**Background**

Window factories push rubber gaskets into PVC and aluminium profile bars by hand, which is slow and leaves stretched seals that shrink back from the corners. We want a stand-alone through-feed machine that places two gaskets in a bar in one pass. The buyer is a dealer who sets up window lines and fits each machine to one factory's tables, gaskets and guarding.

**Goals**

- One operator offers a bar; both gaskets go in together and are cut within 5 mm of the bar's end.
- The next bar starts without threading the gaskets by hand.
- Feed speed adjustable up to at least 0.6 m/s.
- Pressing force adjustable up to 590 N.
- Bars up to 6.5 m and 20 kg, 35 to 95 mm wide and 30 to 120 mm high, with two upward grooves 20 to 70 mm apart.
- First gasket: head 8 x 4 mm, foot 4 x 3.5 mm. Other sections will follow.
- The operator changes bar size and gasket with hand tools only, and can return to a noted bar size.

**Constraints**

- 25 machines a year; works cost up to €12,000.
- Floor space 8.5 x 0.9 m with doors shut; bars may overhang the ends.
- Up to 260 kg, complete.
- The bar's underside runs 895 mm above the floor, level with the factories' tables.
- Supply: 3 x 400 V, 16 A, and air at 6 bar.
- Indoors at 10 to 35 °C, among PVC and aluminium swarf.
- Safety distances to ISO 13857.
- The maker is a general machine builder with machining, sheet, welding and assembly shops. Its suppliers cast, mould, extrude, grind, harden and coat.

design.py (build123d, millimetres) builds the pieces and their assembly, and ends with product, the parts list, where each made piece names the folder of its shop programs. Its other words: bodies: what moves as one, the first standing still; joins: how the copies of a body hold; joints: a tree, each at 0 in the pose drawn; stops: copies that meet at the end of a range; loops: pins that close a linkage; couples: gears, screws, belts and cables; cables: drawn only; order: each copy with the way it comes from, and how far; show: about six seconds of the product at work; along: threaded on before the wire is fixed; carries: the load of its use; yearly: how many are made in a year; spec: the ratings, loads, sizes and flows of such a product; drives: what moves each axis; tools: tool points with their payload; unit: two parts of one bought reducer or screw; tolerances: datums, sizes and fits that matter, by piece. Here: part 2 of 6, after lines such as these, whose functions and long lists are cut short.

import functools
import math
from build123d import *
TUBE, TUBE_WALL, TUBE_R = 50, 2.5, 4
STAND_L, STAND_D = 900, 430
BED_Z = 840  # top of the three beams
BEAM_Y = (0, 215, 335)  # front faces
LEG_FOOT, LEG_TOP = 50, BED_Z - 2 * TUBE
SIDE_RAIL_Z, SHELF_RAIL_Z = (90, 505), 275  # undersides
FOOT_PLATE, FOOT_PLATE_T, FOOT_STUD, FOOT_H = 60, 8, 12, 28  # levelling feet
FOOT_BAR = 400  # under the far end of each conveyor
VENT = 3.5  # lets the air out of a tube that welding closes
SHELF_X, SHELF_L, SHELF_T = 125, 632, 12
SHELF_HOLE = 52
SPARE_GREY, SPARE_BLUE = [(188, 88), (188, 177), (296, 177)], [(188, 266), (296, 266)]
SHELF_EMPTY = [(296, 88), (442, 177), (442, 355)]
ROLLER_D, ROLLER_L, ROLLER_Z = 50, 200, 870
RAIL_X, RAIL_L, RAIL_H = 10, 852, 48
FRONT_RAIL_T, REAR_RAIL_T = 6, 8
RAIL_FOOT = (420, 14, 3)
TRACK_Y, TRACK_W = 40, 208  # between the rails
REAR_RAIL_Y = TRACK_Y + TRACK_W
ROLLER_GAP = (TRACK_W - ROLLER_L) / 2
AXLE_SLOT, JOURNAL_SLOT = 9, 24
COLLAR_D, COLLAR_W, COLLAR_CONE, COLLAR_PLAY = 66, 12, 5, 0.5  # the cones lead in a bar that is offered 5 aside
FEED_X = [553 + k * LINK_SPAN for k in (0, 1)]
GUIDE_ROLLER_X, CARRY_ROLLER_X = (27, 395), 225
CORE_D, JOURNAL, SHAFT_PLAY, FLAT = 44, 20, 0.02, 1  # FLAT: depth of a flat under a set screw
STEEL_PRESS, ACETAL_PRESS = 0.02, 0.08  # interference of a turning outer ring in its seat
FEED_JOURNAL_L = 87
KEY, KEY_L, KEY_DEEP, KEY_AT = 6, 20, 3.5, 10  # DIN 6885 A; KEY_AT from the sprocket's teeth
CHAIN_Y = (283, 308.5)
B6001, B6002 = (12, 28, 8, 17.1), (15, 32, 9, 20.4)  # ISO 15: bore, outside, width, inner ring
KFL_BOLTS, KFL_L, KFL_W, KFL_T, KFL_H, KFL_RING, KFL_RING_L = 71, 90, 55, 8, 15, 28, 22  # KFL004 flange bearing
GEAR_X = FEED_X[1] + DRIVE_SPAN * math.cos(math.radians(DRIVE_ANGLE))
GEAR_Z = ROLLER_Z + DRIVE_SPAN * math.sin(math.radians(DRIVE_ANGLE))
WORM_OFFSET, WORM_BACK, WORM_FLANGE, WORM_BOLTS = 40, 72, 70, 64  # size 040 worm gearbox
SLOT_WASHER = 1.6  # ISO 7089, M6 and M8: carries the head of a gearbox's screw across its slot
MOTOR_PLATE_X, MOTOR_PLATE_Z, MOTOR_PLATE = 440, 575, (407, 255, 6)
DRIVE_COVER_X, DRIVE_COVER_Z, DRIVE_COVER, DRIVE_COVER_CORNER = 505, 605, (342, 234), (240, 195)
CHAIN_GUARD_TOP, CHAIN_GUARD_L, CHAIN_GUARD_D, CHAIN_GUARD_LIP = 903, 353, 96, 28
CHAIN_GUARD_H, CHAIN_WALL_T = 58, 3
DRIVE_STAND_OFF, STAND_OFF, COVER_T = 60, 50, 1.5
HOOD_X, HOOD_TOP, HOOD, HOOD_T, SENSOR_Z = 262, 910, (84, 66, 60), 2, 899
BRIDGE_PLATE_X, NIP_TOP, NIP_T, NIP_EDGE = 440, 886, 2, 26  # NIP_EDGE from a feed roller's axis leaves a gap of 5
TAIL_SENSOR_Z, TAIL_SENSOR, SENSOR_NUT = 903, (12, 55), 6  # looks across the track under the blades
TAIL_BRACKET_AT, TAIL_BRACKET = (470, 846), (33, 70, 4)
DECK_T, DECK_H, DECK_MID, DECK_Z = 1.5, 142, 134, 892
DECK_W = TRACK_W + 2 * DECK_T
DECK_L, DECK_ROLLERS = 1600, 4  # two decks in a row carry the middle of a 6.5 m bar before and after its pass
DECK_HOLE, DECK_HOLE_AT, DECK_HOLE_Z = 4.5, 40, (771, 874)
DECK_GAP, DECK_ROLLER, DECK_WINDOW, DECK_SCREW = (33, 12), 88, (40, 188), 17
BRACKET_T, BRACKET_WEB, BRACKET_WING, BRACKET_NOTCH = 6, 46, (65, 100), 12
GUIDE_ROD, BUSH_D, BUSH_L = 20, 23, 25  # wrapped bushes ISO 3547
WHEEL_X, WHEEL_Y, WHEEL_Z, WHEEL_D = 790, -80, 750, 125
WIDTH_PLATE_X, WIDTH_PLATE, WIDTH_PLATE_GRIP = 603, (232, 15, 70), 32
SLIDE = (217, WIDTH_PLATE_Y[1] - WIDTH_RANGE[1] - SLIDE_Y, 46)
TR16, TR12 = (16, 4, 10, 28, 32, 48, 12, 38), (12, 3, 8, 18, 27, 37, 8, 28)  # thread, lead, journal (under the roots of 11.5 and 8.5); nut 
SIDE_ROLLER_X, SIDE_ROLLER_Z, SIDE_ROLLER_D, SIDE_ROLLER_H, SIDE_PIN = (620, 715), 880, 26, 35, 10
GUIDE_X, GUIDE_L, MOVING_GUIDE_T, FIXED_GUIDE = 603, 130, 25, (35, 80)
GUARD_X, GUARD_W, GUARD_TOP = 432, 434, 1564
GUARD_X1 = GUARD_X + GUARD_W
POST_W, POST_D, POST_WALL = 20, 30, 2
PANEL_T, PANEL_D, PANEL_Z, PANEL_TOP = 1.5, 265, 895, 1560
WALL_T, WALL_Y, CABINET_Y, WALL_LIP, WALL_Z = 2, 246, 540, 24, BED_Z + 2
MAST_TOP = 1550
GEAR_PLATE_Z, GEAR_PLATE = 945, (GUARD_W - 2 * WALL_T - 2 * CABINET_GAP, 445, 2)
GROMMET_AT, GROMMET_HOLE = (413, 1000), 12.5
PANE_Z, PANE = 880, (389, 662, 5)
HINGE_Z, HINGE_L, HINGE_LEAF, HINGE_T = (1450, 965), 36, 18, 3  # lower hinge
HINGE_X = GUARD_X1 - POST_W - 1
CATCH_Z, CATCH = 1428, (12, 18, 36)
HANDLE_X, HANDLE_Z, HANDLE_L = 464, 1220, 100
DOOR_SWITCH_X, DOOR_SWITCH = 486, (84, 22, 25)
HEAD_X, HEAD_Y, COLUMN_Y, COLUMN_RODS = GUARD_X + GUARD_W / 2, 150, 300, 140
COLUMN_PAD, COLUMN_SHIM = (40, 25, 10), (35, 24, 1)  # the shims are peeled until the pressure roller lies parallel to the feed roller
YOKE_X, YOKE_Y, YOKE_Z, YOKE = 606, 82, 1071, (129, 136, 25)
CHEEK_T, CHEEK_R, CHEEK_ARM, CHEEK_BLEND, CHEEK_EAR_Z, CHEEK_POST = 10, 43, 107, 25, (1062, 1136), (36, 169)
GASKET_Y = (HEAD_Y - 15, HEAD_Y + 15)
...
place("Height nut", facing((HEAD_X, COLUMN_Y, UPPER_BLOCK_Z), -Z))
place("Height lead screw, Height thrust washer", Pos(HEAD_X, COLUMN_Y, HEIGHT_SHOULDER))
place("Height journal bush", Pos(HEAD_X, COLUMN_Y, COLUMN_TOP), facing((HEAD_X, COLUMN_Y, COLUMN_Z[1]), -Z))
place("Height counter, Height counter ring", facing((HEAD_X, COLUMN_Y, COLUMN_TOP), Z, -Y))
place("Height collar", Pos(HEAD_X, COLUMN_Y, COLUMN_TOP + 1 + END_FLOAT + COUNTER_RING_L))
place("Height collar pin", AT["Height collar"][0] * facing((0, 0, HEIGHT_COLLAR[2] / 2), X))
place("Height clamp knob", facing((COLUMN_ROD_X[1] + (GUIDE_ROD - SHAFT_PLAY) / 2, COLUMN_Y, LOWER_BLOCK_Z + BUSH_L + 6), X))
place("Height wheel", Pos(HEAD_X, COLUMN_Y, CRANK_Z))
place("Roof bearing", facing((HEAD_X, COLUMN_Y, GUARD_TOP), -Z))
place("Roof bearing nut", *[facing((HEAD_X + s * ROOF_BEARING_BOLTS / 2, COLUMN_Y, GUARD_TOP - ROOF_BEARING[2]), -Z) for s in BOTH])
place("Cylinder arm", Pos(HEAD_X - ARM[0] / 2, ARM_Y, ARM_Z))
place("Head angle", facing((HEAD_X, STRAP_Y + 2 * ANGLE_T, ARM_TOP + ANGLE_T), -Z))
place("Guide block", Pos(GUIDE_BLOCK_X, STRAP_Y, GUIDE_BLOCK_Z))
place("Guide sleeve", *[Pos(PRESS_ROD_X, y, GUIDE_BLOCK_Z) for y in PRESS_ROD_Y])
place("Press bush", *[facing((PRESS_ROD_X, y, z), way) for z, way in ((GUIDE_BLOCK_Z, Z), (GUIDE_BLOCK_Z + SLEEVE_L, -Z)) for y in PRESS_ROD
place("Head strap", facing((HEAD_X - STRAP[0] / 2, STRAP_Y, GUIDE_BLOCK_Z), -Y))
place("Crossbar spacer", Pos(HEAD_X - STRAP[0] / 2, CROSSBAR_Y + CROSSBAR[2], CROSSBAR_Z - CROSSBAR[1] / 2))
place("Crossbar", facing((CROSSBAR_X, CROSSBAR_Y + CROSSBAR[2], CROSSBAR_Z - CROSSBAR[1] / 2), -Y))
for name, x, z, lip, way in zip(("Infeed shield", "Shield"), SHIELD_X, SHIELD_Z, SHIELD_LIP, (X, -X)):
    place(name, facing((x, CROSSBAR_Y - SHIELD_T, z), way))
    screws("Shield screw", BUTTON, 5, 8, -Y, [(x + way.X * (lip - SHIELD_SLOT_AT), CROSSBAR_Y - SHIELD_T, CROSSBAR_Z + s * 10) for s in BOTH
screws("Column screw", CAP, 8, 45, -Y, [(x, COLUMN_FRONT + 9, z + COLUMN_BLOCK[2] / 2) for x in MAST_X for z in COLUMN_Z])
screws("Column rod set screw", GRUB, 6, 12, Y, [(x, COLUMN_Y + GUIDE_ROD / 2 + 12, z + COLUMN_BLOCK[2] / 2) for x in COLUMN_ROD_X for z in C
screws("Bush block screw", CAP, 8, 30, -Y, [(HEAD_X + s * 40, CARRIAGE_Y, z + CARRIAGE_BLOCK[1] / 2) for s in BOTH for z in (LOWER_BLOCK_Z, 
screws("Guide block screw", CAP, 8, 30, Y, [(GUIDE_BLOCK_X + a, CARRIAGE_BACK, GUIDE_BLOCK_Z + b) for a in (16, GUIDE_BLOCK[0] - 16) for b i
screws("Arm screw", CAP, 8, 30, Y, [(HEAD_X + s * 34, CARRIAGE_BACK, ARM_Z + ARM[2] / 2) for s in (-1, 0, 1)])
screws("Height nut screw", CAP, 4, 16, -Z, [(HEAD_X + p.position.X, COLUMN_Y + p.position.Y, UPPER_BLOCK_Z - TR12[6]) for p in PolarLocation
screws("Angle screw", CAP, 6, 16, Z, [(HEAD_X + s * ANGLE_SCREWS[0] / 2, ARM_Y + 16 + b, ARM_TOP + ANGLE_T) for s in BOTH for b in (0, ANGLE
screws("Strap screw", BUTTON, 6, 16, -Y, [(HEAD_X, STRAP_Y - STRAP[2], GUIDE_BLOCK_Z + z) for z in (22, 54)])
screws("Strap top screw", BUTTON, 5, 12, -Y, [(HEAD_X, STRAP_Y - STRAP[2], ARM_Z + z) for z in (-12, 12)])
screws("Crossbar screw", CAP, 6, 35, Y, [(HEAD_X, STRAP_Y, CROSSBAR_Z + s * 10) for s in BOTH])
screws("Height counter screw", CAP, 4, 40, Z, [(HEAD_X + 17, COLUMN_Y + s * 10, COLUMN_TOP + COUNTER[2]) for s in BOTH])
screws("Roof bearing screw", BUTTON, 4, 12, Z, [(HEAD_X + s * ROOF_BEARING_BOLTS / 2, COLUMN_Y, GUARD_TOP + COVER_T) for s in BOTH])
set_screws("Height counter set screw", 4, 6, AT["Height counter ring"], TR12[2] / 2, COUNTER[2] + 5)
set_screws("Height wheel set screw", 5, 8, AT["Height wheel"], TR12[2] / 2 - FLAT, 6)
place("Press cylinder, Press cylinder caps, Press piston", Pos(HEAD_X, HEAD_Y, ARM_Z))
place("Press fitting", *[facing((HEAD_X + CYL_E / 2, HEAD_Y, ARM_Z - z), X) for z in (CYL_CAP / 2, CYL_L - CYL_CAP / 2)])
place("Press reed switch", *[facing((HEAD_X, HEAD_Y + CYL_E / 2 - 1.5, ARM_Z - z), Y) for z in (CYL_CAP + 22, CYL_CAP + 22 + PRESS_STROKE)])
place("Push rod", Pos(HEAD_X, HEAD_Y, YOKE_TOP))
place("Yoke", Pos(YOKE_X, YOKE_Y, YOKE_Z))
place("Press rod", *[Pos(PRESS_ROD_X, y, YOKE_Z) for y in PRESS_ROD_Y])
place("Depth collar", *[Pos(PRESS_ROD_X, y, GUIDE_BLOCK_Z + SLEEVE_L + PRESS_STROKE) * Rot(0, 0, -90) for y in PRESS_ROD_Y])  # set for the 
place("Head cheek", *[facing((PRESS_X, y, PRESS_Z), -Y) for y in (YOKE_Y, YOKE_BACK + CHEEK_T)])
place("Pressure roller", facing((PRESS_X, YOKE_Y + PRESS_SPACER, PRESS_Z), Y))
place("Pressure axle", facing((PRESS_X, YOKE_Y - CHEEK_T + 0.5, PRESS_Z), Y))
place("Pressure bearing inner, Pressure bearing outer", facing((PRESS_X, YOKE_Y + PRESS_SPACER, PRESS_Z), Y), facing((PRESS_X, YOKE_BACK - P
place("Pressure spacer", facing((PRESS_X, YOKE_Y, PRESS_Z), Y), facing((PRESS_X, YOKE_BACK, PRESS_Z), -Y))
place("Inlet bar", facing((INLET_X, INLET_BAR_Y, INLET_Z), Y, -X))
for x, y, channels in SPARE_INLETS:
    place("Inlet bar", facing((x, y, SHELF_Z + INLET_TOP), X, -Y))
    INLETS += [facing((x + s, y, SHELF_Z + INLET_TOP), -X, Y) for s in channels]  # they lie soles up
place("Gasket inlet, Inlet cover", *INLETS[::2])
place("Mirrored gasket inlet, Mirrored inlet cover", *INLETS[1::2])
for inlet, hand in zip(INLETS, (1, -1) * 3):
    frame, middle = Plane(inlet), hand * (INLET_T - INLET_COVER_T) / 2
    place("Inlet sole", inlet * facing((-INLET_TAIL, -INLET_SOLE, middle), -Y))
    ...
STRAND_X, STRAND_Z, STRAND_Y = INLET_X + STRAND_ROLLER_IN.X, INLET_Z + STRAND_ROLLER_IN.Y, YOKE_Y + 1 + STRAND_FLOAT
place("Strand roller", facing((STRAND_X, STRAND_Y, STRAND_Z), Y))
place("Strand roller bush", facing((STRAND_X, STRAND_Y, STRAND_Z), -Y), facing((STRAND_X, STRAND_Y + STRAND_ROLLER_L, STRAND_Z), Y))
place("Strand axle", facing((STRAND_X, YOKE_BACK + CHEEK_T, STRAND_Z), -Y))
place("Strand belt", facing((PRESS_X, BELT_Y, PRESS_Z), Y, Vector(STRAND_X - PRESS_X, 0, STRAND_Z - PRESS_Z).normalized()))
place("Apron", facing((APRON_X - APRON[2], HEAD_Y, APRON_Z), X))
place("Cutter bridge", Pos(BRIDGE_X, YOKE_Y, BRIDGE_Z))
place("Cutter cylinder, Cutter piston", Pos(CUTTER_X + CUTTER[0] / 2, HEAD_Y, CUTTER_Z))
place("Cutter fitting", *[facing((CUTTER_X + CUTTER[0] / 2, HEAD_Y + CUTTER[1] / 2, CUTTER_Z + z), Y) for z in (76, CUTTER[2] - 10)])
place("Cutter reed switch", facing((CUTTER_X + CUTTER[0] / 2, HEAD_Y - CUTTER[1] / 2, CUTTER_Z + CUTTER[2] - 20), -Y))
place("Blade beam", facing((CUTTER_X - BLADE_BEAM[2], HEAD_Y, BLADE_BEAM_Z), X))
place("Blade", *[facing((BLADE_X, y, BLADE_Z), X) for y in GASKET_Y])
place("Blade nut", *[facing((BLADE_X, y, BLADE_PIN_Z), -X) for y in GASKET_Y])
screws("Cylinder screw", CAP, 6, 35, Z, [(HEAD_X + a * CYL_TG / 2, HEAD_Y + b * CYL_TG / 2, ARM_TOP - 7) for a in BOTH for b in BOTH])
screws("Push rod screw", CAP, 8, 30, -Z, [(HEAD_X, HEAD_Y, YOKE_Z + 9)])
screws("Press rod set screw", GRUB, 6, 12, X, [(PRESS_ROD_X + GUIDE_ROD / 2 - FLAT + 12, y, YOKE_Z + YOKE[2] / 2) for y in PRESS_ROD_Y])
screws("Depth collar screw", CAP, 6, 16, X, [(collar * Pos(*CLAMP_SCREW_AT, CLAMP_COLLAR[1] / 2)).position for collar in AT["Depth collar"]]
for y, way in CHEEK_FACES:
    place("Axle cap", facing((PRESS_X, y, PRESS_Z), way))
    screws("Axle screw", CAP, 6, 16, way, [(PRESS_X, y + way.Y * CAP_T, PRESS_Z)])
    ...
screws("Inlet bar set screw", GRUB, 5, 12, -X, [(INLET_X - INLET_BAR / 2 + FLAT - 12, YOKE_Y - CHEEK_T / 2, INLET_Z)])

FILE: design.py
screws("Strand axle set screw", GRUB, 4, 16, -Z, [(STRAND_X, YOKE_Y - CHEEK_T / 2, STRAND_Z - STRAND_AXLE / 2 - 16)])
screws("Cutter screw", CAP, 5, 35, -X, [(CUTTER_X, HEAD_Y, BRIDGE_Z + z) for z in (10, BRIDGE[2] - 10)])
screws("Blade screw", SUNK, 4, 12, -X, [(CUTTER_X - BLADE_BEAM[2], HEAD_Y + s * 24, BLADE_BEAM_Z + BLADE_BEAM[1] - CUTTER_PLATE / 2) for s in BOTH])
screws("Blade pin", CAP, 5, 8, X, [(BLADE_X + BLADE[2], y, BLADE_PIN_Z) for y in GASKET_Y])  # its head rides in the beam's slot

# Guard and cabinet
GUARD_SIDES = ((GUARD_X, -X), (GUARD_X1, X))
PANEL_SCREW_Z, HANGER_SCREW_Y, HANGER_SCREW_Z = (995, 1170), (HANGER_Y[0] + 8, WALL_Y + 10), (HANGER_BAND[0] + 12, 1480)
PANE_X = GUARD_X + POST_W + 2
GEAR_PLATE_Y = BEAM_Y[2] + TUBE + GEAR_PLATE[2]
place("Left post", Pos(GUARD_X + POST_W / 2, POST_D / 2, BED_Z))
place("Right post", facing((GUARD_X1 - POST_W / 2, POST_D / 2, BED_Z), Z, -X))
place("Lintel", facing((GUARD_X, POST_D / 2, GUARD_TOP - POST_W / 2), X, -Z))
place("Sill", facing((GUARD_X + POST_W, POST_W / 2, BED_Z + 3 + POST_W / 2), X))
place("Perforated panel", *[facing((x, 0, PANEL_Z), X) for x in (GUARD_X - PANEL_T, GUARD_X1)])
place("Left wall", facing((GUARD_X, WALL_Y, WALL_Z), X))
place("Right wall", facing((GUARD_X1, WALL_Y, WALL_Z), -X, -Y))
place("Roof", Pos(GUARD_X + 4, 0, GUARD_TOP))
place("Back cover", facing((GUARD_X + 2, CABINET_Y + COVER_T, WALL_Z), -Y))
place("Gear plate", facing((HEAD_X, GEAR_PLATE_Y - GEAR_PLATE[2], GEAR_PLATE_Z + GEAR_PLATE[1] / 2), Y))
place("Wall grommet", facing((GUARD_X, *GROMMET_AT), X))
place("Door pane", facing((PANE_X, PANE[2], PANE_Z), -Y))
place("Upper hinge leaf, Upper hinge flap", Pos(HINGE_X, -HINGE_T, HINGE_Z[0]))
place("Lower hinge leaf, Lower hinge flap", Pos(HINGE_X, -HINGE_T, HINGE_Z[1]))
place("Door catch", Pos(GUARD_X + POST_W, PANE[2] + 1.5, CATCH_Z))
place("Catch plate", Pos(PANE_X + 1, PANE[2], CATCH_Z))
place("Door handle", facing((HANDLE_X, 0, HANDLE_Z), -Y))
place("Door switch", Pos(DOOR_SWITCH_X, 8, GUARD_TOP - POST_W - DOOR_SWITCH[2]))
place("Door switch magnet", facing((DOOR_SWITCH_X + DOOR_SWITCH[0] / 2 + 8, 0, PANE_Z + PANE[1] - 10), -Y))
for x, way in GUARD_SIDES:
    screws("Wall screw", BUTTON, 6, 16, way, [(x, MAST_Y, z) for z in (880, 1225)])
    screws("Panel screw", BUTTON, 5, 12, way, [(x + way.X * PANEL_T, 12, z) for z in PANEL_SCREW_Z])
    screws("Rear panel screw", BUTTON, 5, 8, way, [(x + way.X * PANEL_T, HANGER_SCREW_Y[1], z) for z in PANEL_SCREW_Z])
    screws("Roof screw", BUTTON, 5, 8, Z, [(x - way.X * 15, y, GUARD_TOP + COVER_T) for y in (WALL_Y + 60, CABINET_Y - 50)])
    screws("Back cover screw", BUTTON, 5, 8, Y, [(x - way.X * 15, CABINET_Y + COVER_T, z) for z in (WALL_Z + 30, (WALL_Z + GUARD_TOP) / 2, GUARD_TOP - 50)])
screws("Wall screw", BUTTON, 6, 16, X, [(GUARD_X1, MAST_Y, 1520)])
screws("Panel screw", BUTTON, 5, 12, X, [(GUARD_X1 + PANEL_T, HANGER_SCREW_Y[0], z) for z in HANGER_SCREW_Z])
screws("Rear panel screw", BUTTON, 5, 8, X, [(GUARD_X1 + PANEL_T, HANGER_SCREW_Y[1], z) for z in HANGER_SCREW_Z])
screws("Lintel screw", BUTTON, 5, 12, Z, [(HEAD_X + s * 100, POST_D / 2, GUARD_TOP + COVER_T) for s in BOTH])
screws("Gear plate screw", BUTTON, 5, 12, Y, [(x, GEAR_PLATE_Y, GEAR_PLATE_Z + z) for x in MAST_X for z in (55, GEAR_PLATE[1] - 20)])
screws("Hinge screw", SUNK, 4, 12, -Y, [(HINGE_X + 11, -HINGE_T, z + s * 10) for z in HINGE_Z for s in BOTH])
screws("Flap screw", SUNK, 4, 16, -Y, [(HINGE_X - 11, -HINGE_T, z + s * 10) for z in HINGE_Z for s in BOTH])
place("Flap washer", *[screw * facing((0, 0, -HINGE_T - PANE[2]), -Z) for screw in AT["Flap screw"]])
place("Flap nut", *[washer * Pos(0, 0, 0.8) for washer in AT["Flap washer"]])
screws("Catch screw", BUTTON, 4, 20, X, [(GUARD_X + POST_W + CATCH[0], PANE[2] + 11, CATCH_Z + z) for z in (6, CATCH[2] - 6)])
screws("Handle screw", BUTTON, 5, 12, Y, [(HANDLE_X + s, PANE[2], HANDLE_Z) for s in (8, HANDLE_L - 8)])
screws("Door switch screw", CAP, 4, 35, -Z, [(DOOR_SWITCH_X + s, 16, GUARD_TOP - POST_W - DOOR_SWITCH[2]) for s in (30, DOOR_SWITCH[0] - 8)])
screws("Magnet screw", BUTTON, 4, 10, Y, [(AT["Door switch magnet"][0].position.X + s * 22, PANE[2], PANE_Z + PANE[1] - 10) for s in BOTH])

# Strand puller
PULLER_REAR = PULLER_BACK_Y + PULLER_BACK_T
place("Puller back plate", facing((HOUSING_X, PULLER_BACK_Y, HOUSING_Z + HOUSING[1]), Y))
place("Puller housing", facing((HOUSING_X, HOUSING_Y - COVER_T, HOUSING_Z + HOUSING[1]), Y))
place("Puller filler", facing((SPOOLS[0][0], HOUSING_Y + COVER_T, FILLER_Z), -Y))
place("Puller hanger", facing((HANGER_X, 0, HANGER_Z), X))
place("Puller outer plate", facing((OUTER_X, OUTER_Y - OUTER_T, OUTER_Z), Y))
place("Tie rod", *[facing((TIE_X, OUTER_Y, z), Y) for z in TIE_Z])
for (x, z), lie in zip(SPOOLS, (90, 0)):
    place("Spool core, Spool bearing inner, Spool bearing outer", keyed(x, SPOOL_Y, z, KEY_UP))
    place("Spool tyre", keyed(x, FLANGE_Y[0], z, KEY_UP))
    place("Spool flange", keyed(x, FLANGE_Y[0], z, KEY_UP, -Y), keyed(x, FLANGE_Y[1], z, KEY_UP))
    place("Spool stub", keyed(x, OUTER_Y, z, KEY_UP))
    place("Flange bearing", keyed(x, PULLER_REAR, z, lie))
    place("Flange bearing ring", keyed(x, PULLER_REAR, z, KEY_UP + lie))
    place("Spool bearing nut", *[facing((keyed(x, PULLER_BACK_Y, z, lie) * Pos(s * KFL_BOLTS / 2, 0, 0)).position, -Y) for s in BOTH])
    screws("Spool bearing screw", CAP, 8, 25, Y, [(keyed(x, PULLER_REAR + KFL_T, z, lie) * Pos(s * KFL_BOLTS / 2, 0, 0)).position for s in BOTH])
place("Sprocket", keyed(SPOOLS[0][0], PULLER_CHAIN_Y, SPOOLS[0][1], KEY_UP), keyed(PULLER_X, PULLER_CHAIN_Y, PULLER_Z, KEY_ON))
place("Puller chain", keyed(SPOOLS[0][0], PULLER_CHAIN_Y, SPOOLS[0][1], PULLER_ANGLE, -Y))
place("Puller gear case", facing((PULLER_X, PULLER_REAR, PULLER_Z), -Y))
place("Puller gear output", keyed(PULLER_X, PULLER_REAR, PULLER_Z, KEY_ON, -Y))
place("Puller motor stator, Puller motor rotor", facing((PULLER_X, PULLER_REAR + PLANET_L, PULLER_Z), -Y, -X))
PULLER_POSTS = [(SPOOLS[0][0] + 20, PULLER_BACK_Y, SPOOLS[0][1] - 45), (SPOOLS[1][0] + 25, PULLER_BACK_Y, SPOOLS[1][1] + 38)]
place("Puller stand-off", *[facing(p, -Y) for p in PULLER_POSTS])
place("Parallel key", *[sprocket * Pos(JOURNAL / 2 - KEY_DEEP, 0, KEY_AT) for sprocket in AT["Sprocket"]])
place("Motor switch base, Motor switch cover, Motor switch knob", facing((GUARD_X, MOTOR_SWITCH_Y, MOTOR_SWITCH_Z), -X, -Y))
set_screws("Sprocket set screw", 5, 5, AT["Sprocket"], JOURNAL / 2 - KEY_DEEP + KEY, KEY_AT)
set_screws("Ring set screw", 5, 5, AT["Flange bearing ring"], JOURNAL / 2, KFL_RING_L - 3.5)
set_screws("Flange set screw", 4, 8, AT["Spool flange"], CORE_D / 2, FLANGE_T + FLANGE_HUB_L / 2)
screws("Puller screw", CAP, 6, 20, -X, [(GUARD_X - PULLER_BACK_T, MAST_Y + 10, z) for z in (1275, 1325, 1525)])
place("Planet washer", *[facing((PULLER_X + p.position.X, PULLER_BACK_Y, PULLER_Z + p.position.Y), -Y) for p in PolarLocations(PLANET_BOLTS / 2, 4, PULLER_ANGLE + 45)])
screws("Planet screw", HEX, 6, 16, -Y, [washer.position - Y * SLOT_WASHER for washer in AT["Planet washer"]])
screws("Housing screw", BUTTON, 5, 10, -Y, [(x, HOUSING_Y - COVER_T, z) for x, _, z in PULLER_POSTS])
screws("Hanger screw", BUTTON, 5, 16, -X, [(HANGER_X, HANGER_SCREW_Y[0], z) for z in HANGER_SCREW_Z])
screws("Rear hanger screw", BUTTON, 5, 12, -X, [(HANGER_X, HANGER_SCREW_Y[1], z) for z in HANGER_SCREW_Z])
screws("Outer plate screw", BUTTON, 5, 12, -X, [(HANGER_X - OUTER_T, OUTER_Y + 38, OUTER_Z + s * 67) for s in BOTH])  # their tips stand in perforations
screws("Spool screw", HEX, 8, 20, -Y, [(x, OUTER_Y - OUTER_T, z) for x, z in SPOOLS + [(TIE_X, z) for z in TIE_Z]])
screws("Tie rod screw", CAP, 8, 20, Y, [(TIE_X, PULLER_REAR, z) for z in TIE_Z])
screws("Motor switch screw", BUTTON, 5, 40, -X, [(GUARD_X - MOTOR_SWITCH[2], MOTOR_SWITCH_Y + s * 35, MOTOR_SWITCH_Z + s * 50) for s in BOTH])

# Strand guides
POST_Y, POST_Z = (TRACK_Y + POST_SET, REAR_RAIL_Y - POST_SET), BED_Z + 3
EYE_Y = (POST_Y[0] + POST_BEND + EYE_SEAT + EYE_D / 2, POST_Y[1])
place("Post clamp", Pos(POST_X[0], POST_Y[0], POST_Z), Pos(POST_X[1], POST_Y[1], POST_Z) * Rot(0, 0, 180))
place("Front strand post", Pos(POST_X[0], POST_Y[0], POST_Z))
place("Rear strand post", Pos(POST_X[1], POST_Y[1], POST_Z))
place("Strand eye", facing((POST_X[0], EYE_Y[0], EYE_Z), X, -Y), facing((POST_X[1], EYE_Y[1], EYE_Z), X, -Z))
place("Post thumb screw", *[facing((x + STRAND_POST / 2, y, POST_Z + POST_CLAMP[2] / 2), X) for x, y in zip(POST_X, POST_Y)])
screws("Front clamp screw", BUTTON, 5, 16, -Y, [(POST_X[0], TRACK_Y - FRONT_RAIL_T, POST_Z + POST_CLAMP[2] / 2 + s * 12) for s in BOTH])
screws("Rear clamp screw", BUTTON, 5, 16, Y, [(POST_X[1], REAR_RAIL_Y + REAR_RAIL_T, POST_Z + POST_CLAMP[2] / 2 + s * 12) for s in BOTH])

# Control box and switchgear
BOX_TOP, BOX_BOTTOM, LID_Y = BOX_Z + BOX[1] / 2, BOX_Z - BOX[1] / 2, -BOX[2] - LID_D
BUTTONS = [Pos(x, BUTTON_Y, BOX_TOP) for x in BUTTON_X] + [facing((BOX_X + BOX[0] / 2, BUTTON_Y, z), X) for z in SIDE_BUTTON_Z]
place("Control box, Control box lid", facing((BOX_X, 0, BOX_Z), -Y))
place("Emergency stop collar, Emergency stop head", BUTTONS[0])
place("Cut button bezel, Cut button", BUTTONS[1])
place("Start button bezel, Start button", BUTTONS[2])
place("Speed dial bezel, Speed dial", BUTTONS[3])
place("Stop button bezel, Stop button", BUTTONS[4])
place("Reset button bezel, Reset button", BUTTONS[5])
place("Contact block", *[button * Pos(0, 0, -BOX_WALL) for button in BUTTONS[:3] + BUTTONS[4:]])
place("Potentiometer", BUTTONS[3] * Pos(0, 0, -BOX_WALL))
place("Main switch plate, Main switch knob", facing((BOX_X, LID_Y, BOX_Z), -Y))
place("Main switch body", facing((BOX_X, LID_Y + BOX_WALL, BOX_Z), -Y))
GLANDS = [(Vector(*p, BOX_BOTTOM), -Z, BOX_WALL) for p in BOX_GLANDS] + [(Vector(*p, GEAR_PLATE_Z), -Z, GEAR_PLATE[2]) for p in CABINET_GLANDS]
GLANDS.append((Vector(*CABINET_GLANDS[2], GEAR_PLATE_Z + GEAR_PLATE[1]), Z, GEAR_PLATE[2]))
for point, way, wall in GLANDS:
    place("Cable gland", facing(point, way))
    place("Gland nut", facing(point - way * wall, -way))
place("Earth lug", facing((EARTH_AT[0], GEAR_PLATE_Y, EARTH_AT[1]), Y, -Z))
place("Mains plug", facing((580, 600, 30), Y))
place("DIN rail", facing((BOX_X, -BOX_WALL - 5, BOX_RAIL_Z), -Y), facing((CABINET_RAIL[0], GEAR_PLATE_Y, CABINET_RAIL[1]), Y, -X))
MODULES = {"Circuit breaker": (0, -88, (54, 85, 70)), "Power supply": (0, -42, (35, 90, 55)), "Box terminals": (0, 25, (90, 60, 47)),
           "Safety relay": (1, -101, (22.5, 100, 120)), "Logic relay": (1, -35, (107, 90, 58)), "Cabinet terminals": (1, 70, (100, 60, 47))}  # rail, place on it, size
for name, (rail, x, _) in MODULES.items():
    place(name, AT["DIN rail"][rail] * Pos(x, 0, DIN_H))
place("Inverter", facing((INVERTER_AT[0], GEAR_PLATE_Y, INVERTER_AT[1]), Y, -X))
place("Box washer", *[facing((BOX_X + s * 102, -BOX_WALL, BOX_TOP - 22), -Y) for s in (-1, 0, 1)])
screws("Box screw", CAP, 6, 16, -Y, [washer.position - Y * BOX_WASHER for washer in AT["Box washer"]])
screws("Lid screw", CAP, 4, 25, -Y, [(BOX_X + a * (BOX[0] / 2 - 12), LID_Y + 6, BOX_Z + b * (BOX[1] / 2 - 10)) for a in BOTH for b in BOTH])

screws("Box rail screw", BUTTON, 4, 6, -Y, [(BOX_X + s * DIN_SCREWS / 2, -BOX_WALL - 6, BOX_RAIL_Z) for s in BOTH])
screws("Cabinet rail screw", BUTTON, 4, 6, Y, [(CABINET_RAIL[0] + s * DIN_SCREWS / 2, GEAR_PLATE_Y + 1, CABINET_RAIL[1]) for s in BOTH])
place("Earth washer", facing((EARTH_AT[0], GEAR_PLATE_Y + 1, EARTH_AT[1]), Y))
screws("Earth screw", BUTTON, 5, 8, Y, [(EARTH_AT[0], GEAR_PLATE_Y + 1.6, EARTH_AT[1])])
for point, way, wall in ((Vector(GUARD_X, *WALL_EARTH_AT), X, WALL_T), (Vector(GUARD_X1, *WALL_EARTH_AT), -X, WALL_T), (Vector(COVER_EARTH_AT[0], CABINET_Y + COVER_T, COVER_EARTH_AT[1]), -Y, COVER_T)):
    seat = facing(point + way * wall, way, -Z)  # on a spot that is masked from the coating
    place("Earth lug", seat)
    place("Earth washer", seat * Pos(0, 0, 1))
    place("Earth nut", seat * Pos(0, 0, 1.6))
    screws("Earth stud", BUTTON, 5, 12, -way, [point])
STAND_EARTH = facing((MAST_X[1], MAST_Y + HALF, STAND_EARTH_Z), Y, -X)
place("Earth lug", STAND_EARTH)
place("Earth washer", STAND_EARTH * Pos(0, 0, 1))
screws("Stand earth screw", BUTTON, 5, 12, Y, [STAND_EARTH.position + Y * 1.6])
screws("Inverter screw", CAP, 4, 8, Y, [(INVERTER_AT[0] + s * 26, GEAR_PLATE_Y + 3, INVERTER_AT[1] + s * (INVERTER[1] / 2 + 8)) for s in BOTH])

# Air
place("Service bracket", facing((SERVICE_BRACKET_AT[0], TUBE + SERVICE_BRACKET[2], SERVICE_BRACKET_AT[1]), -Y))
place("Service unit, Service gauge, Service coupling", Pos(SERVICE_X, SERVICE_Y, SERVICE_Z))
place("Valve panel", facing((VALVE_PANEL_X, STAND_D + VALVE_PANEL[2], VALVE_PANEL_Z), -Y))
place("Press valve, Press valve coil", facing((PRESS_VALVE_AT[0], STAND_D, PRESS_VALVE_AT[1]), -Y))
place("Press valve coil", AT["Press valve"][0] * Rot(0, 0, 180))
place("Air valve, Air valve coil", facing((CUTTER_VALVE_AT[0], STAND_D, CUTTER_VALVE_AT[1]), -Y))
place("Dump valve, Dump valve coil", facing((DUMP_VALVE_AT[0], STAND_D, DUMP_VALVE_AT[1]), -Y))
# The dump valve's ports, from the left: supply, outlet with its tee, exhaust. The other two valves exhaust downward.
place("Air tee", AT["Dump valve"][0] * Pos(0, 0, VALVE[2]))
place("Silencer", AT["Dump valve"][0] * Pos(VALVE_PORT, 0, VALVE[2]))
place("Silencer", *[AT[valve][0] * facing((s * (VALVE_PORT - 4), -VALVE[1] / 2, VALVE[2] / 2), -Y) for valve in ("Press valve", "Air valve") for s in BOTH])
place("Pressure switch", facing((PRESSURE_SWITCH_AT[0], STAND_D, PRESSURE_SWITCH_AT[1]), -Y))
place("Regulator, Regulator gauge", *[facing(p, -Y) for p in REGULATORS_AT])
screws("Service bracket screw", CAP, 6, 16, Y, [(HALF + s * 10, TUBE + SERVICE_BRACKET[2], SERVICE_BRACKET_AT[1] + 20) for s in BOTH])
screws("Service unit screw", CAP, 4, 16, Y, [(SERVICE_X + s, TUBE + SERVICE_BRACKET[2], SERVICE_Z - 12) for s in (0, SERVICE_PITCH)])
screws("Valve panel screw", BUTTON, 6, 16, Y, [(VALVE_PANEL_X + s, STAND_D + VALVE_PANEL[2], SIDE_RAIL_Z[1] + HALF) for s in (25, VALVE_PANEL[0] / 2, VALVE_PANEL[0] - 25)])
screws("Valve screw", CAP, 4, 25, -Y, [(x + s * 24, STAND_D - 20, z + s * 7) for x, z in (PRESS_VALVE_AT, CUTTER_VALVE_AT, DUMP_VALVE_AT) for s in BOTH])
screws("Pressure switch screw", CAP, 4, 25, -Y, [(PRESSURE_SWITCH_AT[0] + s * 9, STAND_D - 20, PRESSURE_SWITCH_AT[1]) for s in BOTH])
for name, length, (x, y, z) in zip(("Regulator screw", "Rear regulator screw"), (12, 8), REGULATORS_AT):
    screws(name, CAP, 4, length, -Y, [(x + s * 12, y - 3, z - 30) for s in BOTH])

# Threads in thin walls: rivet nuts in the tubes, clinch nuts behind the sheets
for k in (1, 2):
    nuts("Rivet", f"Shelf rail-{k}", "Shelf screw", SHELF_T, k, k + 2)
    nuts("Rivet", f"Cross tube-{k}", "Bracket screw", BRACKET_T, 2 * k - 1, 2 * k)
    nuts("Rivet", f"Conveyor leg-{2 * k - 1}", "Extension screw", BRACKET_T, 2 * k - 1, 2 * k)
for k in (1, 2, 3, 4):
    nuts("Rivet", f"Conveyor leg-{k}", "Conveyor leg screw", BRACKET_T, 2 * k - 1, 2 * k)
for host, *fixing in (
        ("Front beam", "Box screw", BOX_WALL + BOX_WASHER), ("Front beam", "Width plate screw", WIDTH_PLATE_GRIP, 1, 2),
        ("Middle beam", "Fixed guide screw", FIXED_GUIDE[0]), ("Middle beam", "Width plate screw", WIDTH_PLATE_GRIP, 3, 4),
        ("Left leg", "Service bracket screw", SERVICE_BRACKET[2]), ("Right leg", "Regulator screw", 3), ("Back rail", "Valve panel screw", VALVE_PANEL[2]),
        ("Left mast", "Wall screw", WALL_T, 1, 2), ("Left mast", "Gear plate screw", GEAR_PLATE[2], 1, 2), ("Left mast", "Puller screw", PULLER_BACK_T + WALL_T),
        ("Right mast", "Wall screw", WALL_T, 3, 4, 5), ("Right mast", "Gear plate screw", GEAR_PLATE[2], 3, 4), ("Right mast", "Stand earth screw", 1.6),
        ("Left post", "Panel screw", PANEL_T, 1, 2), ("Left post", "Hanger screw", HANGER_T + PANEL_T), ("Left post", "Catch screw", CATCH[0]),
        ("Right post", "Panel screw", PANEL_T, 3, 4, 5, 6), ("Right post", "Hinge screw", HINGE_T),
        ("Lintel", "Lintel screw", COVER_T), ("Lintel", "Door switch screw", DOOR_SWITCH[2])):
    nuts("Rivet", host + "-1", *fixing)
for host, t, screw, grip, *numbers in (
        ("Sensor hood", HOOD_T, "Hood screw", REAR_RAIL_T),
        ("Left wall", WALL_T, "Rear panel screw", PANEL_T, 1, 2), ("Left wall", WALL_T, "Rear hanger screw", HANGER_T + PANEL_T), ("Left wall", WALL_T, "Motor switch screw", MOTOR_SWITCH[2]),
        ("Left wall", WALL_T, "Roof screw", COVER_T, 1, 2), ("Left wall", WALL_T, "Back cover screw", COVER_T, 1, 2, 3),
        ("Right wall", WALL_T, "Rear panel screw", PANEL_T, 3, 4, 5, 6), ("Right wall", WALL_T, "Roof screw", COVER_T, 3, 4), ("Right wall", WALL_T, "Back cover screw", COVER_T, 4, 5, 6),
        ("Gear plate", GEAR_PLATE[2], "Cabinet rail screw", 1), ("Gear plate", GEAR_PLATE[2], "Inverter screw", 3), ("Gear plate", GEAR_PLATE[2], "Earth screw", 1.6),
        ("Valve panel", VALVE_PANEL[2], "Valve screw", 20), ("Valve panel", VALVE_PANEL[2], "Pressure switch screw", 20), ("Valve panel", VALVE_PANEL[2], "Rear regulator screw", 3)):
    nuts("Clinch", host + "-1", screw, grip + t, *numbers)


# ======== Features ========
CORNER, UPRIGHT = (Align.MIN, Align.MIN, Align.MIN), (Align.CENTER, Align.CENTER, Align.MIN)
LEAD_IN = 0.5


def block(size, corner=(0, 0, 0), mode=Mode.ADD):
    with Locations(corner):
        Box(*size, align=CORNER, mode=mode)


def boss(d, start, way, length, mode=Mode.ADD):
    with Locations(facing(start, way)):
        Cylinder(d / 2, length, align=UPRIGHT, mode=mode)


def bore(d, start, way, length):
    boss(d, start, way, length, Mode.SUBTRACT)


def pad(size, radius, centre=(0, 0, 0), mode=Mode.ADD):
    """A block with round upright edges that stands on the centre."""
    with BuildSketch(Plane(Vector(centre))) as outline:
        RectangleRounded(size[0], size[1], radius)
    extrude(outline.sketch, size[2], mode=mode)


def turned(*profile, at=Location(), mode=Mode.ADD):
    """Revolves a half section, given as (radius, z), about the z of the place."""
    with BuildSketch(Plane(at) * Location(Plane.XZ)) as half:
        Polygon(*profile, align=None)
    revolve(half.sketch, Axis(Plane(at).origin, Plane(at).z_dir), mode=mode)


def sleeve(inner, outer, length, z=0, edge=LEAD_IN):
    """A turned ring or rod with lead-in chamfers at both ends."""
    a, b = inner / 2, outer / 2
    inside = [(a + edge, z + length), (a, z + length - edge), (a, z + edge), (a + edge, z)] if inner else [(0, z + length), (0, z)]
    turned((b - edge, z), (b, z + edge), (b, z + length - edge), (b - edge, z + length), *inside)


def flange(start, end, height, t, r, relief=0):
    """Bends a lip up from the edge start to end of a sheet that lies left of that edge; height counts from the sheet's underside."""
    along = (Vector(*end) - Vector(*start)).normalized()
    a, b = Vector(*start) + along * relief, Vector(*end) - along * relief
    with BuildSketch(Plane(a, x_dir=along.cross(Z), z_dir=-along)) as section:
        with BuildLine():
            RadiusArc((0, 0), (r + t, r + t), -(r + t))
            Polyline((r + t, r + t), (r + t, height), (r, height), (r, r + t))
            RadiusArc((r, r + t), (0, t), r)
            Line((0, t), (0, 0))
        make_face()
    extrude(section.sketch, (b - a).length, dir=along)


def square_tube(length, w=TUBE, d=TUBE, wall=TUBE_WALL, r=TUBE_R):
    with BuildSketch() as section:
        RectangleRounded(w, d, r)
        RectangleRounded(w - 2 * wall, d - 2 * wall, r - wall, mode=Mode.SUBTRACT)
    extrude(section.sketch, length)


def keyway(z):
    """A DIN 6885 A seat on the +x side of a journal, about z."""
    with BuildSketch(Plane((JOURNAL / 2 - KEY_DEEP, 0, z), x_dir=Z, z_dir=X)) as slot:
        SlotOverall(KEY_L, KEY)
    extrude(slot.sketch, KEY, mode=Mode.SUBTRACT)


def flat(d, z, length):
    """A flat on the +x side of a shaft, about z."""
    block((FLAT, d, length), (d / 2 - FLAT, -d / 2, z - length / 2), Mode.SUBTRACT)

def screws_in(solid, piece, names):
    """The named screws that meet a copy of the piece: place in the piece, kind, d, length, and the depths under the head between which each wall lies."""
    found, box = {}, solid.bounding_box()
    for name in names:
        kind, d, length = SCREWS[name]
        for seat in (copy.inverse() * screw for copy in AT[piece] for screw in AT[name]):
            origin, way = Plane(seat).origin, -Plane(seat).z_dir
            ends = (origin, origin + way * length)
            if any(min(tuple(e)[k] for e in ends) > tuple(box.max)[k] or max(tuple(e)[k] for e in ends) < tuple(box.min)[k] for k in range(3)):
                continue
            depths = sorted({round((p - origin).dot(way), 3) for p, _ in solid.find_intersection_points(Axis(origin, way)) or []})
            walls = [(a, b) for a, b in zip(depths, depths[1:]) if b > 0.01 and a < length - 0.01 and solid.is_inside(origin + way * (a + b) / 2)]
            if walls:
                found[tuple(round(v, 1) for v in (*(origin + way * walls[0][0]), *way))] = (origin, way, kind, d, length, walls)
    return found.values()


def clearance_holes(body, piece, *names):
    """Clearance holes for the named screws, counterbored or countersunk where a head lies under the face."""
    for origin, way, kind, d, length, walls in screws_in(body.part, piece, names):
        head, start = HEADS[kind][d][0], walls[0][0]
        bore(CLEARANCE[d], origin + way * start, way, walls[-1][1] - start)
        if start < -0.01:
            bore(math.ceil(head + 1), origin, -way, -start)
        if kind == SUNK and start < 0.01:
            turned((0, 0), (head / 2, 0), (0, head / 2), at=facing(origin, way), mode=Mode.SUBTRACT)


def blind_thread(d, start, way, depth, pitch=None):
    """A tapped hole, with its core drilled three pitches deeper."""
    pitch = pitch or PITCH[d]
    core, floor = round(d - pitch + 0.01, 1) / 2, depth + 3 * pitch
    turned((0, 0), (d / 2, 0), (d / 2, depth), (core, depth), (core, floor), (0, floor + core * math.tan(math.radians(31))), at=facing(start, way), mode=Mode.SUBTRACT)


def blind_seat(d, start, way, depth):
    """A reamed hole, with its pilot drilled 3 deeper."""
    pilot, floor = (d - 0.3) / 2, depth + 3
    turned((0, 0), (d / 2, 0), (d / 2, depth), (pilot, depth), (pilot, floor), (0, floor + pilot * math.tan(math.radians(31))), at=facing(start, way), mode=Mode.SUBTRACT)


def thread(piece, d, start, end, male=False, pitch=None):
    THREADS.setdefault(piece, []).append({"male": male, "d": d, "pitch": pitch or PITCH[d], "from": list(start), "to": list(end)})


def tapped_holes(body, piece, *names):
    """Tapped holes for the named screws: through a wall that is thin, else blind."""
    for origin, way, kind, d, length, walls in screws_in(body.part, piece, names):
        start, end = walls[0]
        if end < length + 4 * PITCH[d] + d:
            bore(d, origin + way * (start - 1), way, end - start + 2)
        else:
            end = length + 1.5 * PITCH[d]
            blind_thread(d, origin + way * start, way, end - start)
        thread(piece, d, origin + way * start, origin + way * end)


def nut_holes(piece, wall):
    """The holes for the rivet nuts or clinch nuts in a wall of the piece."""
    for name, k, host in NUTS:
        if host.startswith(piece + "-"):
            seat, d = AT[piece][int(host[-1]) - 1].inverse() * AT[name][k - 1], int(name[-1])
            if name.startswith("Rivet"):
                r = RIVET_NUT[d][0] / 2
                turned((0, 0), (r + RIVET_HEAD, 0), (r, -RIVET_HEAD), (r, -wall - 1), (0, -wall - 1), at=seat, mode=Mode.SUBTRACT)
            else:
                bore(CLINCH_NUT[d][0], seat.position, Plane(seat).z_dir, wall)


def bore_for(piece, other, d, reach=400):
    """Holes of diameter d right through the piece, on the axis of each copy of the other."""
    for seat in (Plane(AT[piece][0].inverse() * copy) for copy in AT[other]):
        bore(d, seat.origin - seat.z_dir * reach, seat.z_dir, 2 * reach)


def lead_ins(body, *diameters):
    """Chamfers the mouths of the bores of these diameters."""
    box = body.part.bounding_box()
    rims = body.edges().filter_by(GeomType.CIRCLE).filter_by(lambda edge: edge.is_closed and round(2 * edge.radius, 2) in diameters)
    chamfer([rim for rim in rims if any(abs(v) < 0.01 for end in (box.min, box.max) for v in rim.arc_center - end)], LEAD_IN)


def local(piece, point):
    """A point of the machine in the coordinates of the piece."""
    return (AT[piece][0].inverse() * Pos(*point)).position


# ======== Stand ========
def make_front_beam():
    with BuildPart() as beam:
        square_tube(STAND_L)
        nut_holes("Front beam", TUBE_WALL)
    return beam.part


def make_middle_beam():
    with BuildPart() as beam:
        square_tube(STAND_L)
        nut_holes("Middle beam", TUBE_WALL)
    return beam.part


def make_rear_beam():
    with BuildPart() as beam:
        square_tube(STAND_L)
    return beam.part


def make_cross_tube():
    with BuildPart() as tube:
        square_tube(STAND_D)
        nut_holes("Cross tube", TUBE_WALL)
    return tube.part


def make_left_leg():
    with BuildPart() as leg:
        square_tube(LEG_TOP - LEG_FOOT)
        nut_holes("Left leg", TUBE_WALL)
    return leg.part


def make_right_leg():
    with BuildPart() as leg:
        square_tube(LEG_TOP - LEG_FOOT)
        nut_holes("Right leg", TUBE_WALL)
    return leg.part


def make_rear_leg():
    with BuildPart() as leg:
        square_tube(LEG_TOP - LEG_FOOT)
    return leg.part


def make_side_rail():
    with BuildPart() as rail:
        square_tube(STAND_D - 2 * TUBE)
        bore(VENT, (0, 0, STAND_D / 2 - TUBE), -Y, TUBE)
    return rail.part


def make_shelf_rail():
    with BuildPart() as rail:
        square_tube(STAND_L - 2 * TUBE)
        nut_holes("Shelf rail", TUBE_WALL)
    return rail.part


def make_back_rail():
    with BuildPart() as rail:
        square_tube(STAND_L - 2 * TUBE)
        nut_holes("Back rail", TUBE_WALL)
    return rail.part


def mast(piece):
    with BuildPart() as tube:
        square_tube(MAST_TOP - BED_Z)
        nut_holes(piece, TUBE_WALL)
    return tube.part


def make_left_mast():
    return mast("Left mast")


def make_right_mast():
    return mast("Right mast")


def make_foot_plate():
    with BuildPart() as plate:
        pad((FOOT_PLATE, FOOT_PLATE, FOOT_PLATE_T), 6)
        bore(FOOT_STUD, (0, 0, 0), Z, FOOT_PLATE_T)
    return plate.part


def make_foot_bar():
    with BuildPart() as bar:
        pad((FOOT_PLATE, FOOT_BAR, FOOT_PLATE_T), 6)
        for s in BOTH:
            bore(FOOT_STUD, (0, s * (FOOT_BAR - FOOT_PLATE) / 2, 0), Z, FOOT_PLATE_T)
    return bar.part


def track_rail(t, slots):
    """A rail with slots (x, width) into which the rollers drop."""
    with BuildSketch() as outline:
        RectangleRounded(RAIL_L, RAIL_H, 2, align=CORNER[:2])
        for x, width in slots:
            with Locations((x - RAIL_X, ROLLER_Z - BED_Z + RAIL_H / 2)):
                SlotCenterToCenter(RAIL_H, width, rotation=90, mode=Mode.SUBTRACT)
    extrude(outline.sketch, t)


def make_front_rail():
    with BuildPart() as rail:
        track_rail(FRONT_RAIL_T, [(x, AXLE_SLOT) for x in (*GUIDE_ROLLER_X, CARRY_ROLLER_X, *FEED_X)])
        clearance_holes(rail, "Front rail", "Front clamp screw")
    return rail.part


def make_rear_rail():
    with BuildPart() as rail:
        track_rail(REAR_RAIL_T, [(x, AXLE_SLOT) for x in (*GUIDE_ROLLER_X, CARRY_ROLLER_X)] + [(x, JOURNAL_SLOT) for x in FEED_X])
        clearance_holes(rail, "Rear rail", "Rear clamp screw", "Hood screw")
        tapped_holes(rail, "Rear rail", "Feed bearing screw", "Chain guard screw", "Tail bracket screw")
    return rail.part


def make_rail_foot():
    with BuildPart() as strip:
        block(RAIL_FOOT)
    return strip.part


def nip_plate(reach, start, end):
    """Stands between the rails, shuts the gap under a panel, and reaches to a feed roller; its top leaves room for the chain guard's lip."""
    height = NIP_TOP - BED_Z - 2 * NIP_T
    with BuildPart() as plate:
        block((TRACK_W, height, NIP_T))
        flange((end, height), (start, height), reach, NIP_T, NIP_T)
    return plate.part


def make_infeed_bridge():
    return nip_plate(FEED_X[0] - NIP_EDGE - BRIDGE_PLATE_X, 0, TRACK_W - 2 * COVER_T)


def make_nip_guard():
    return nip_plate(RAIL_X + RAIL_L - FEED_X[1] - NIP_EDGE, 2 * COVER_T, TRACK_W)


def make_shelf():
    with BuildPart() as shelf:
        with BuildSketch():
            RectangleRounded(SHELF_L, STAND_D, 3, align=CORNER[:2])
            with Locations([(x - SHELF_X, y) for x, y in SPARE_GREY + SPARE_BLUE + SHELF_EMPTY]):
                Circle(SHELF_HOLE / 2, mode=Mode.SUBTRACT)
        extrude(amount=SHELF_T)
        clearance_holes(shelf, "Shelf", "Shelf screw")
    return shelf.part


# ======== Conveyors ========
def make_conveyor_deck():
    length, half = DECK_L / 2, DECK_W / 2 - 2 * DECK_T
    with BuildPart() as deck:
        Box(2 * length, 2 * half, DECK_T, align=UPRIGHT)
        for s in BOTH:
            flange((s * length, s * half), (-s * length, s * half), DECK_H, DECK_T, DECK_T)
        with Locations([(x - length, 0, 0) for x in deck_rollers()]):
            Box(*DECK_WINDOW, DECK_T, align=UPRIGHT, mode=Mode.SUBTRACT)
        for s, z in ((s, z) for s in BOTH for z in DECK_HOLE_Z):
            bore(DECK_HOLE, (s * (length - DECK_HOLE_AT), -DECK_W / 2, DECK_Z - z), Y, DECK_W)
        clearance_holes(deck, "Conveyor deck", "Deck screw", "Conveyor roller screw")
    return deck.part


def make_conveyor_bracket():
    half, (reach, height) = TRACK_W / 2 - 2 * BRACKET_T, BRACKET_WING
    with BuildPart() as bracket:
        block((2 * half, height, BRACKET_T), (-half, 0, 0))
        flange((half, 0), (half, height), reach, BRACKET_T, BRACKET_T)
        flange((-half, height), (-half, 0), reach, BRACKET_T, BRACKET_T)
        block((TRACK_W, height, BRACKET_NOTCH), (-TRACK_W / 2, BRACKET_WEB, 0), Mode.SUBTRACT)  # passes the beams' ends
        clearance_holes(bracket, "Conveyor bracket", "Bracket screw", "Conveyor leg screw", "Extension screw")
        tapped_holes(bracket, "Conveyor bracket", "Deck screw")
    return bracket.part


def make_conveyor_leg():
    with BuildPart() as leg:
        square_tube(BED_Z - TUBE - LEG_FOOT)
        nut_holes("Conveyor leg", TUBE_WALL)
    return leg.part


# ======== Track and feed ========
def make_roller_collar():
    a, r = ROLLER_D / 2 + 0.05, COLLAR_D / 2
    with BuildPart() as collar:
        turned((a + LEAD_IN, 0), (r - 1, 0), (r, 1), (r, COLLAR_W - COLLAR_CONE), (a + 0.5, COLLAR_W), (a, COLLAR_W), (a, LEAD_IN))
        tapped_holes(collar, "Roller collar", "Collar set screw")
    return collar.part


def roller_core(length, journal_length):
    """A steel core with a bearing seat in its front end and a journal at the rear."""
    r, j, seat, end = CORE_D / 2, (JOURNAL - SHAFT_PLAY) / 2, (B6002[1] - STEEL_PRESS) / 2, length + journal_length
    turned((0, 2 * B6002[2]), (seat - 3.5, 2 * B6002[2]), (seat - 3.5, B6002[2]), (seat, B6002[2]), (seat, LEAD_IN), (seat + LEAD_IN, 0), (r - 1, 0), (r, 1),
           (r, length - 1), (r - 1, length), (j, length), (j, end - 1), (j - 1, end), (0, end))


def make_feed_roller_core():
    with BuildPart() as core:
        roller_core(ROLLER_L, FEED_JOURNAL_L)
        for y in CHAIN_Y:
            keyway(y + KEY_AT - TRACK_Y - ROLLER_GAP)
    return core.part


def roller_stub(length):
    """The fixed pin on which a core's front bearing floats; the flange bearing at the rear locates the core."""
    r, seat, end = JOURNAL / 2, (B6002[0] - SHAFT_PLAY / 2) / 2, length + B6002[2]
    turned((0, 0), (r - LEAD_IN, 0), (r, LEAD_IN), (r, length), (seat, length), (seat, end - LEAD_IN), (seat - LEAD_IN, end), (0, end))


def make_feed_stub():
    with BuildPart() as stub:
        roller_stub(ROLLER_GAP)
        bore(8, (0, 0, 0), Z, ROLLER_GAP + B6002[2])
    return stub.part


def make_motor_plate():
    middle = local("Motor plate", (GEAR_X, 0, GEAR_Z))
    with BuildPart() as plate:
        with BuildSketch():
            RectangleRounded(*MOTOR_PLATE[:2], 5, align=CORNER[:2])
            with Locations((middle.X, middle.Y)):
                SlotCenterToCenter(8, JOURNAL_SLOT, rotation=90, mode=Mode.SUBTRACT)
                with GridLocations(WORM_BOLTS, WORM_BOLTS, 2, 2):
                    SlotCenterToCenter(8, CLEARANCE[8], rotation=90, mode=Mode.SUBTRACT)  # the gearbox slides down to tension its chain
        extrude(amount=MOTOR_PLATE[2])
        bore_for("Motor plate", "Drive stand-off", 5)
        tapped_holes(plate, "Motor plate", "Tensioner screw")
    return plate.part


def make_drive_cover():
    (w, h), (a, b), edge = DRIVE_COVER, DRIVE_COVER_CORNER, 2 * COVER_T
    corners = [(w - edge, 0), (w - edge, h - edge), (a + edge, h - edge), (edge, h - edge - b), (edge, 0)]
    with BuildPart() as cover:
        with BuildSketch():
            Polygon(*corners, align=None)
        extrude(amount=COVER_T)
        for start, end in zip(corners, corners[1:]):
            flange(start, end, DRIVE_STAND_OFF, COVER_T, COVER_T, relief=1)
        clearance_holes(cover, "Drive cover", "Drive cover screw")
    return cover.part


def make_chain_guard():
    w, d, h, edge = CHAIN_GUARD_L, CHAIN_GUARD_D, CHAIN_GUARD_H, 2 * COVER_T
    notch = AT["Chain guard"][0].position.Y - BEAM_Y[2] + 1
    with BuildPart() as guard:
        block((w - 2 * edge, d - edge, COVER_T), (edge, 0, 0))
        block((w, notch, COVER_T), (MAST_X[1] - HALF - 1 - DRIVE_COVER_X, 0, 0), Mode.SUBTRACT)  # passes the right mast
        flange((w - edge, d - edge), (edge, d - edge), CHAIN_GUARD_LIP, COVER_T, COVER_T)
        for x, ends in ((w - edge, (notch, d - 27)), (edge, (d - 11, notch))):  # the right one passes a flange bearing's screw
            flange((x, ends[0]), (x, ends[1]), h, COVER_T, COVER_T)
        for x in FEED_X:
            block((JOURNAL_SLOT, edge, h), (x - DRIVE_COVER_X - JOURNAL_SLOT / 2, d - edge, CHAIN_GUARD_TOP - ROLLER_Z - JOURNAL_SLOT / 2), Mode.SUBTRACT)
        clearance_holes(guard, "Chain guard", "Chain guard screw")
    return guard.part


def make_chain_wall():
    """Shuts the chain case at the rear; the chain guard lies on it."""
    with BuildPart() as wall:
        block((MAST_X[1] - HALF - DRIVE_COVER_X - 2 * COVER_T, CHAIN_GUARD_TOP - COVER_T - BED_Z, CHAIN_WALL_T))
    return wall.part


def make_sensor_hood():
    (w, d, h), edge = HOOD, 2 * HOOD_T
    with BuildPart() as hood:
        block((w - edge, d - edge, HOOD_T), (edge, 0, 0))
        flange((w, d - edge), (edge, d - edge), h, HOOD_T, HOOD_T)
        flange((edge, d - edge), (edge, 0), h, HOOD_T, HOOD_T)
        bore(7, (w / 2, d, HOOD_TOP - SENSOR_Z), -Y, HOOD_T)  # the sensor's window
        clearance_holes(hood, "Sensor hood", "Sensor screw")
        nut_holes("Sensor hood", HOOD_T)
    return hood.part


def make_tail_bracket():
    with BuildPart() as bracket:
        pad(TAIL_BRACKET, 3, (TAIL_BRACKET[0] / 2, TAIL_BRACKET[1] / 2, 0))
        bore_for("Tail bracket", "Tail sensor", TAIL_SENSOR[0] + 0.5)
        clearance_holes(bracket, "Tail bracket", "Tail bracket screw")
    return bracket.part


# ======== Width setting ========
def make_width_front_plate():
    with BuildPart() as plate:
        block(WIDTH_PLATE)
        bore_for("Width front plate", "Width rod", GUIDE_ROD)
        bore_for("Width front plate", "Width lead screw", TR16[2] + 2)
        lead_ins(plate, GUIDE_ROD, TR16[2] + 2)
        clearance_holes(plate, "Width front plate", "Width plate screw")
        tapped_holes(plate, "Width front plate", "Width rod set screw", "Counter screw")
    return plate.part


def make_width_rear_plate():
    with BuildPart() as plate:
        block(WIDTH_PLATE)
        bore_for("Width rear plate", "Width rod", GUIDE_ROD)
        bore_for("Width rear plate", "Width nut", TR16[5] + 2)
        lead_ins(plate, GUIDE_ROD)
        clearance_holes(plate, "Width rear plate", "Width plate screw")
        tapped_holes(plate, "Width rear plate", "Width rod set screw")
    return plate.part


def make_width_slide():
    with BuildPart() as slide:
        block(SLIDE)
        bore_for("Width slide", "Width rod", BUSH_D)
        bore_for("Width slide", "Width nut", 22)
        bore(TR16[3], local("Width slide", (WHEEL_X, SLIDE_BACK, WHEEL_Z)), -Y, TR16[4] + 1)
        lead_ins(slide, BUSH_D, TR16[3])
        clearance_holes(slide, "Width slide", "Moving guide screw")
        tapped_holes(slide, "Width slide", "Width nut screw")
    return slide.part


def make_moving_guide():
    with BuildPart() as guide:
        block((GUIDE_L, MOVING_GUIDE_T, SIDE_ROLLER_Z - SLIDE_TOP))
        for x in SIDE_ROLLER_X:
            blind_thread(8, local("Moving guide", (x, SIDE_ROLLER_Y[0], SIDE_ROLLER_Z)), -Z, 15)
        tapped_holes(guide, "Moving guide", "Moving guide screw")
    return guide.part


def make_fixed_guide():
    with BuildPart() as guide:
        block((GUIDE_L, *FIXED_GUIDE))
        for x in SIDE_ROLLER_X:
            blind_thread(8, local("Fixed guide", (x, SIDE_ROLLER_Y[1], SIDE_ROLLER_Z)), -Z, 15)
        clearance_holes(guide, "Fixed guide", "Fixed guide screw")
    return guide.part


def make_side_roller():
    with BuildPart() as roller:
        sleeve(SIDE_PIN + 0.2, SIDE_ROLLER_D, SIDE_ROLLER_H - 0.4, z=0.1, edge=1)
    return roller.part


# ======== Column and head carriage ========
def make_column_pad():
    with BuildPart() as seat:
        pad(COLUMN_PAD, 2)
        tapped_holes(seat, "Column pad", "Column screw")
    return seat.part
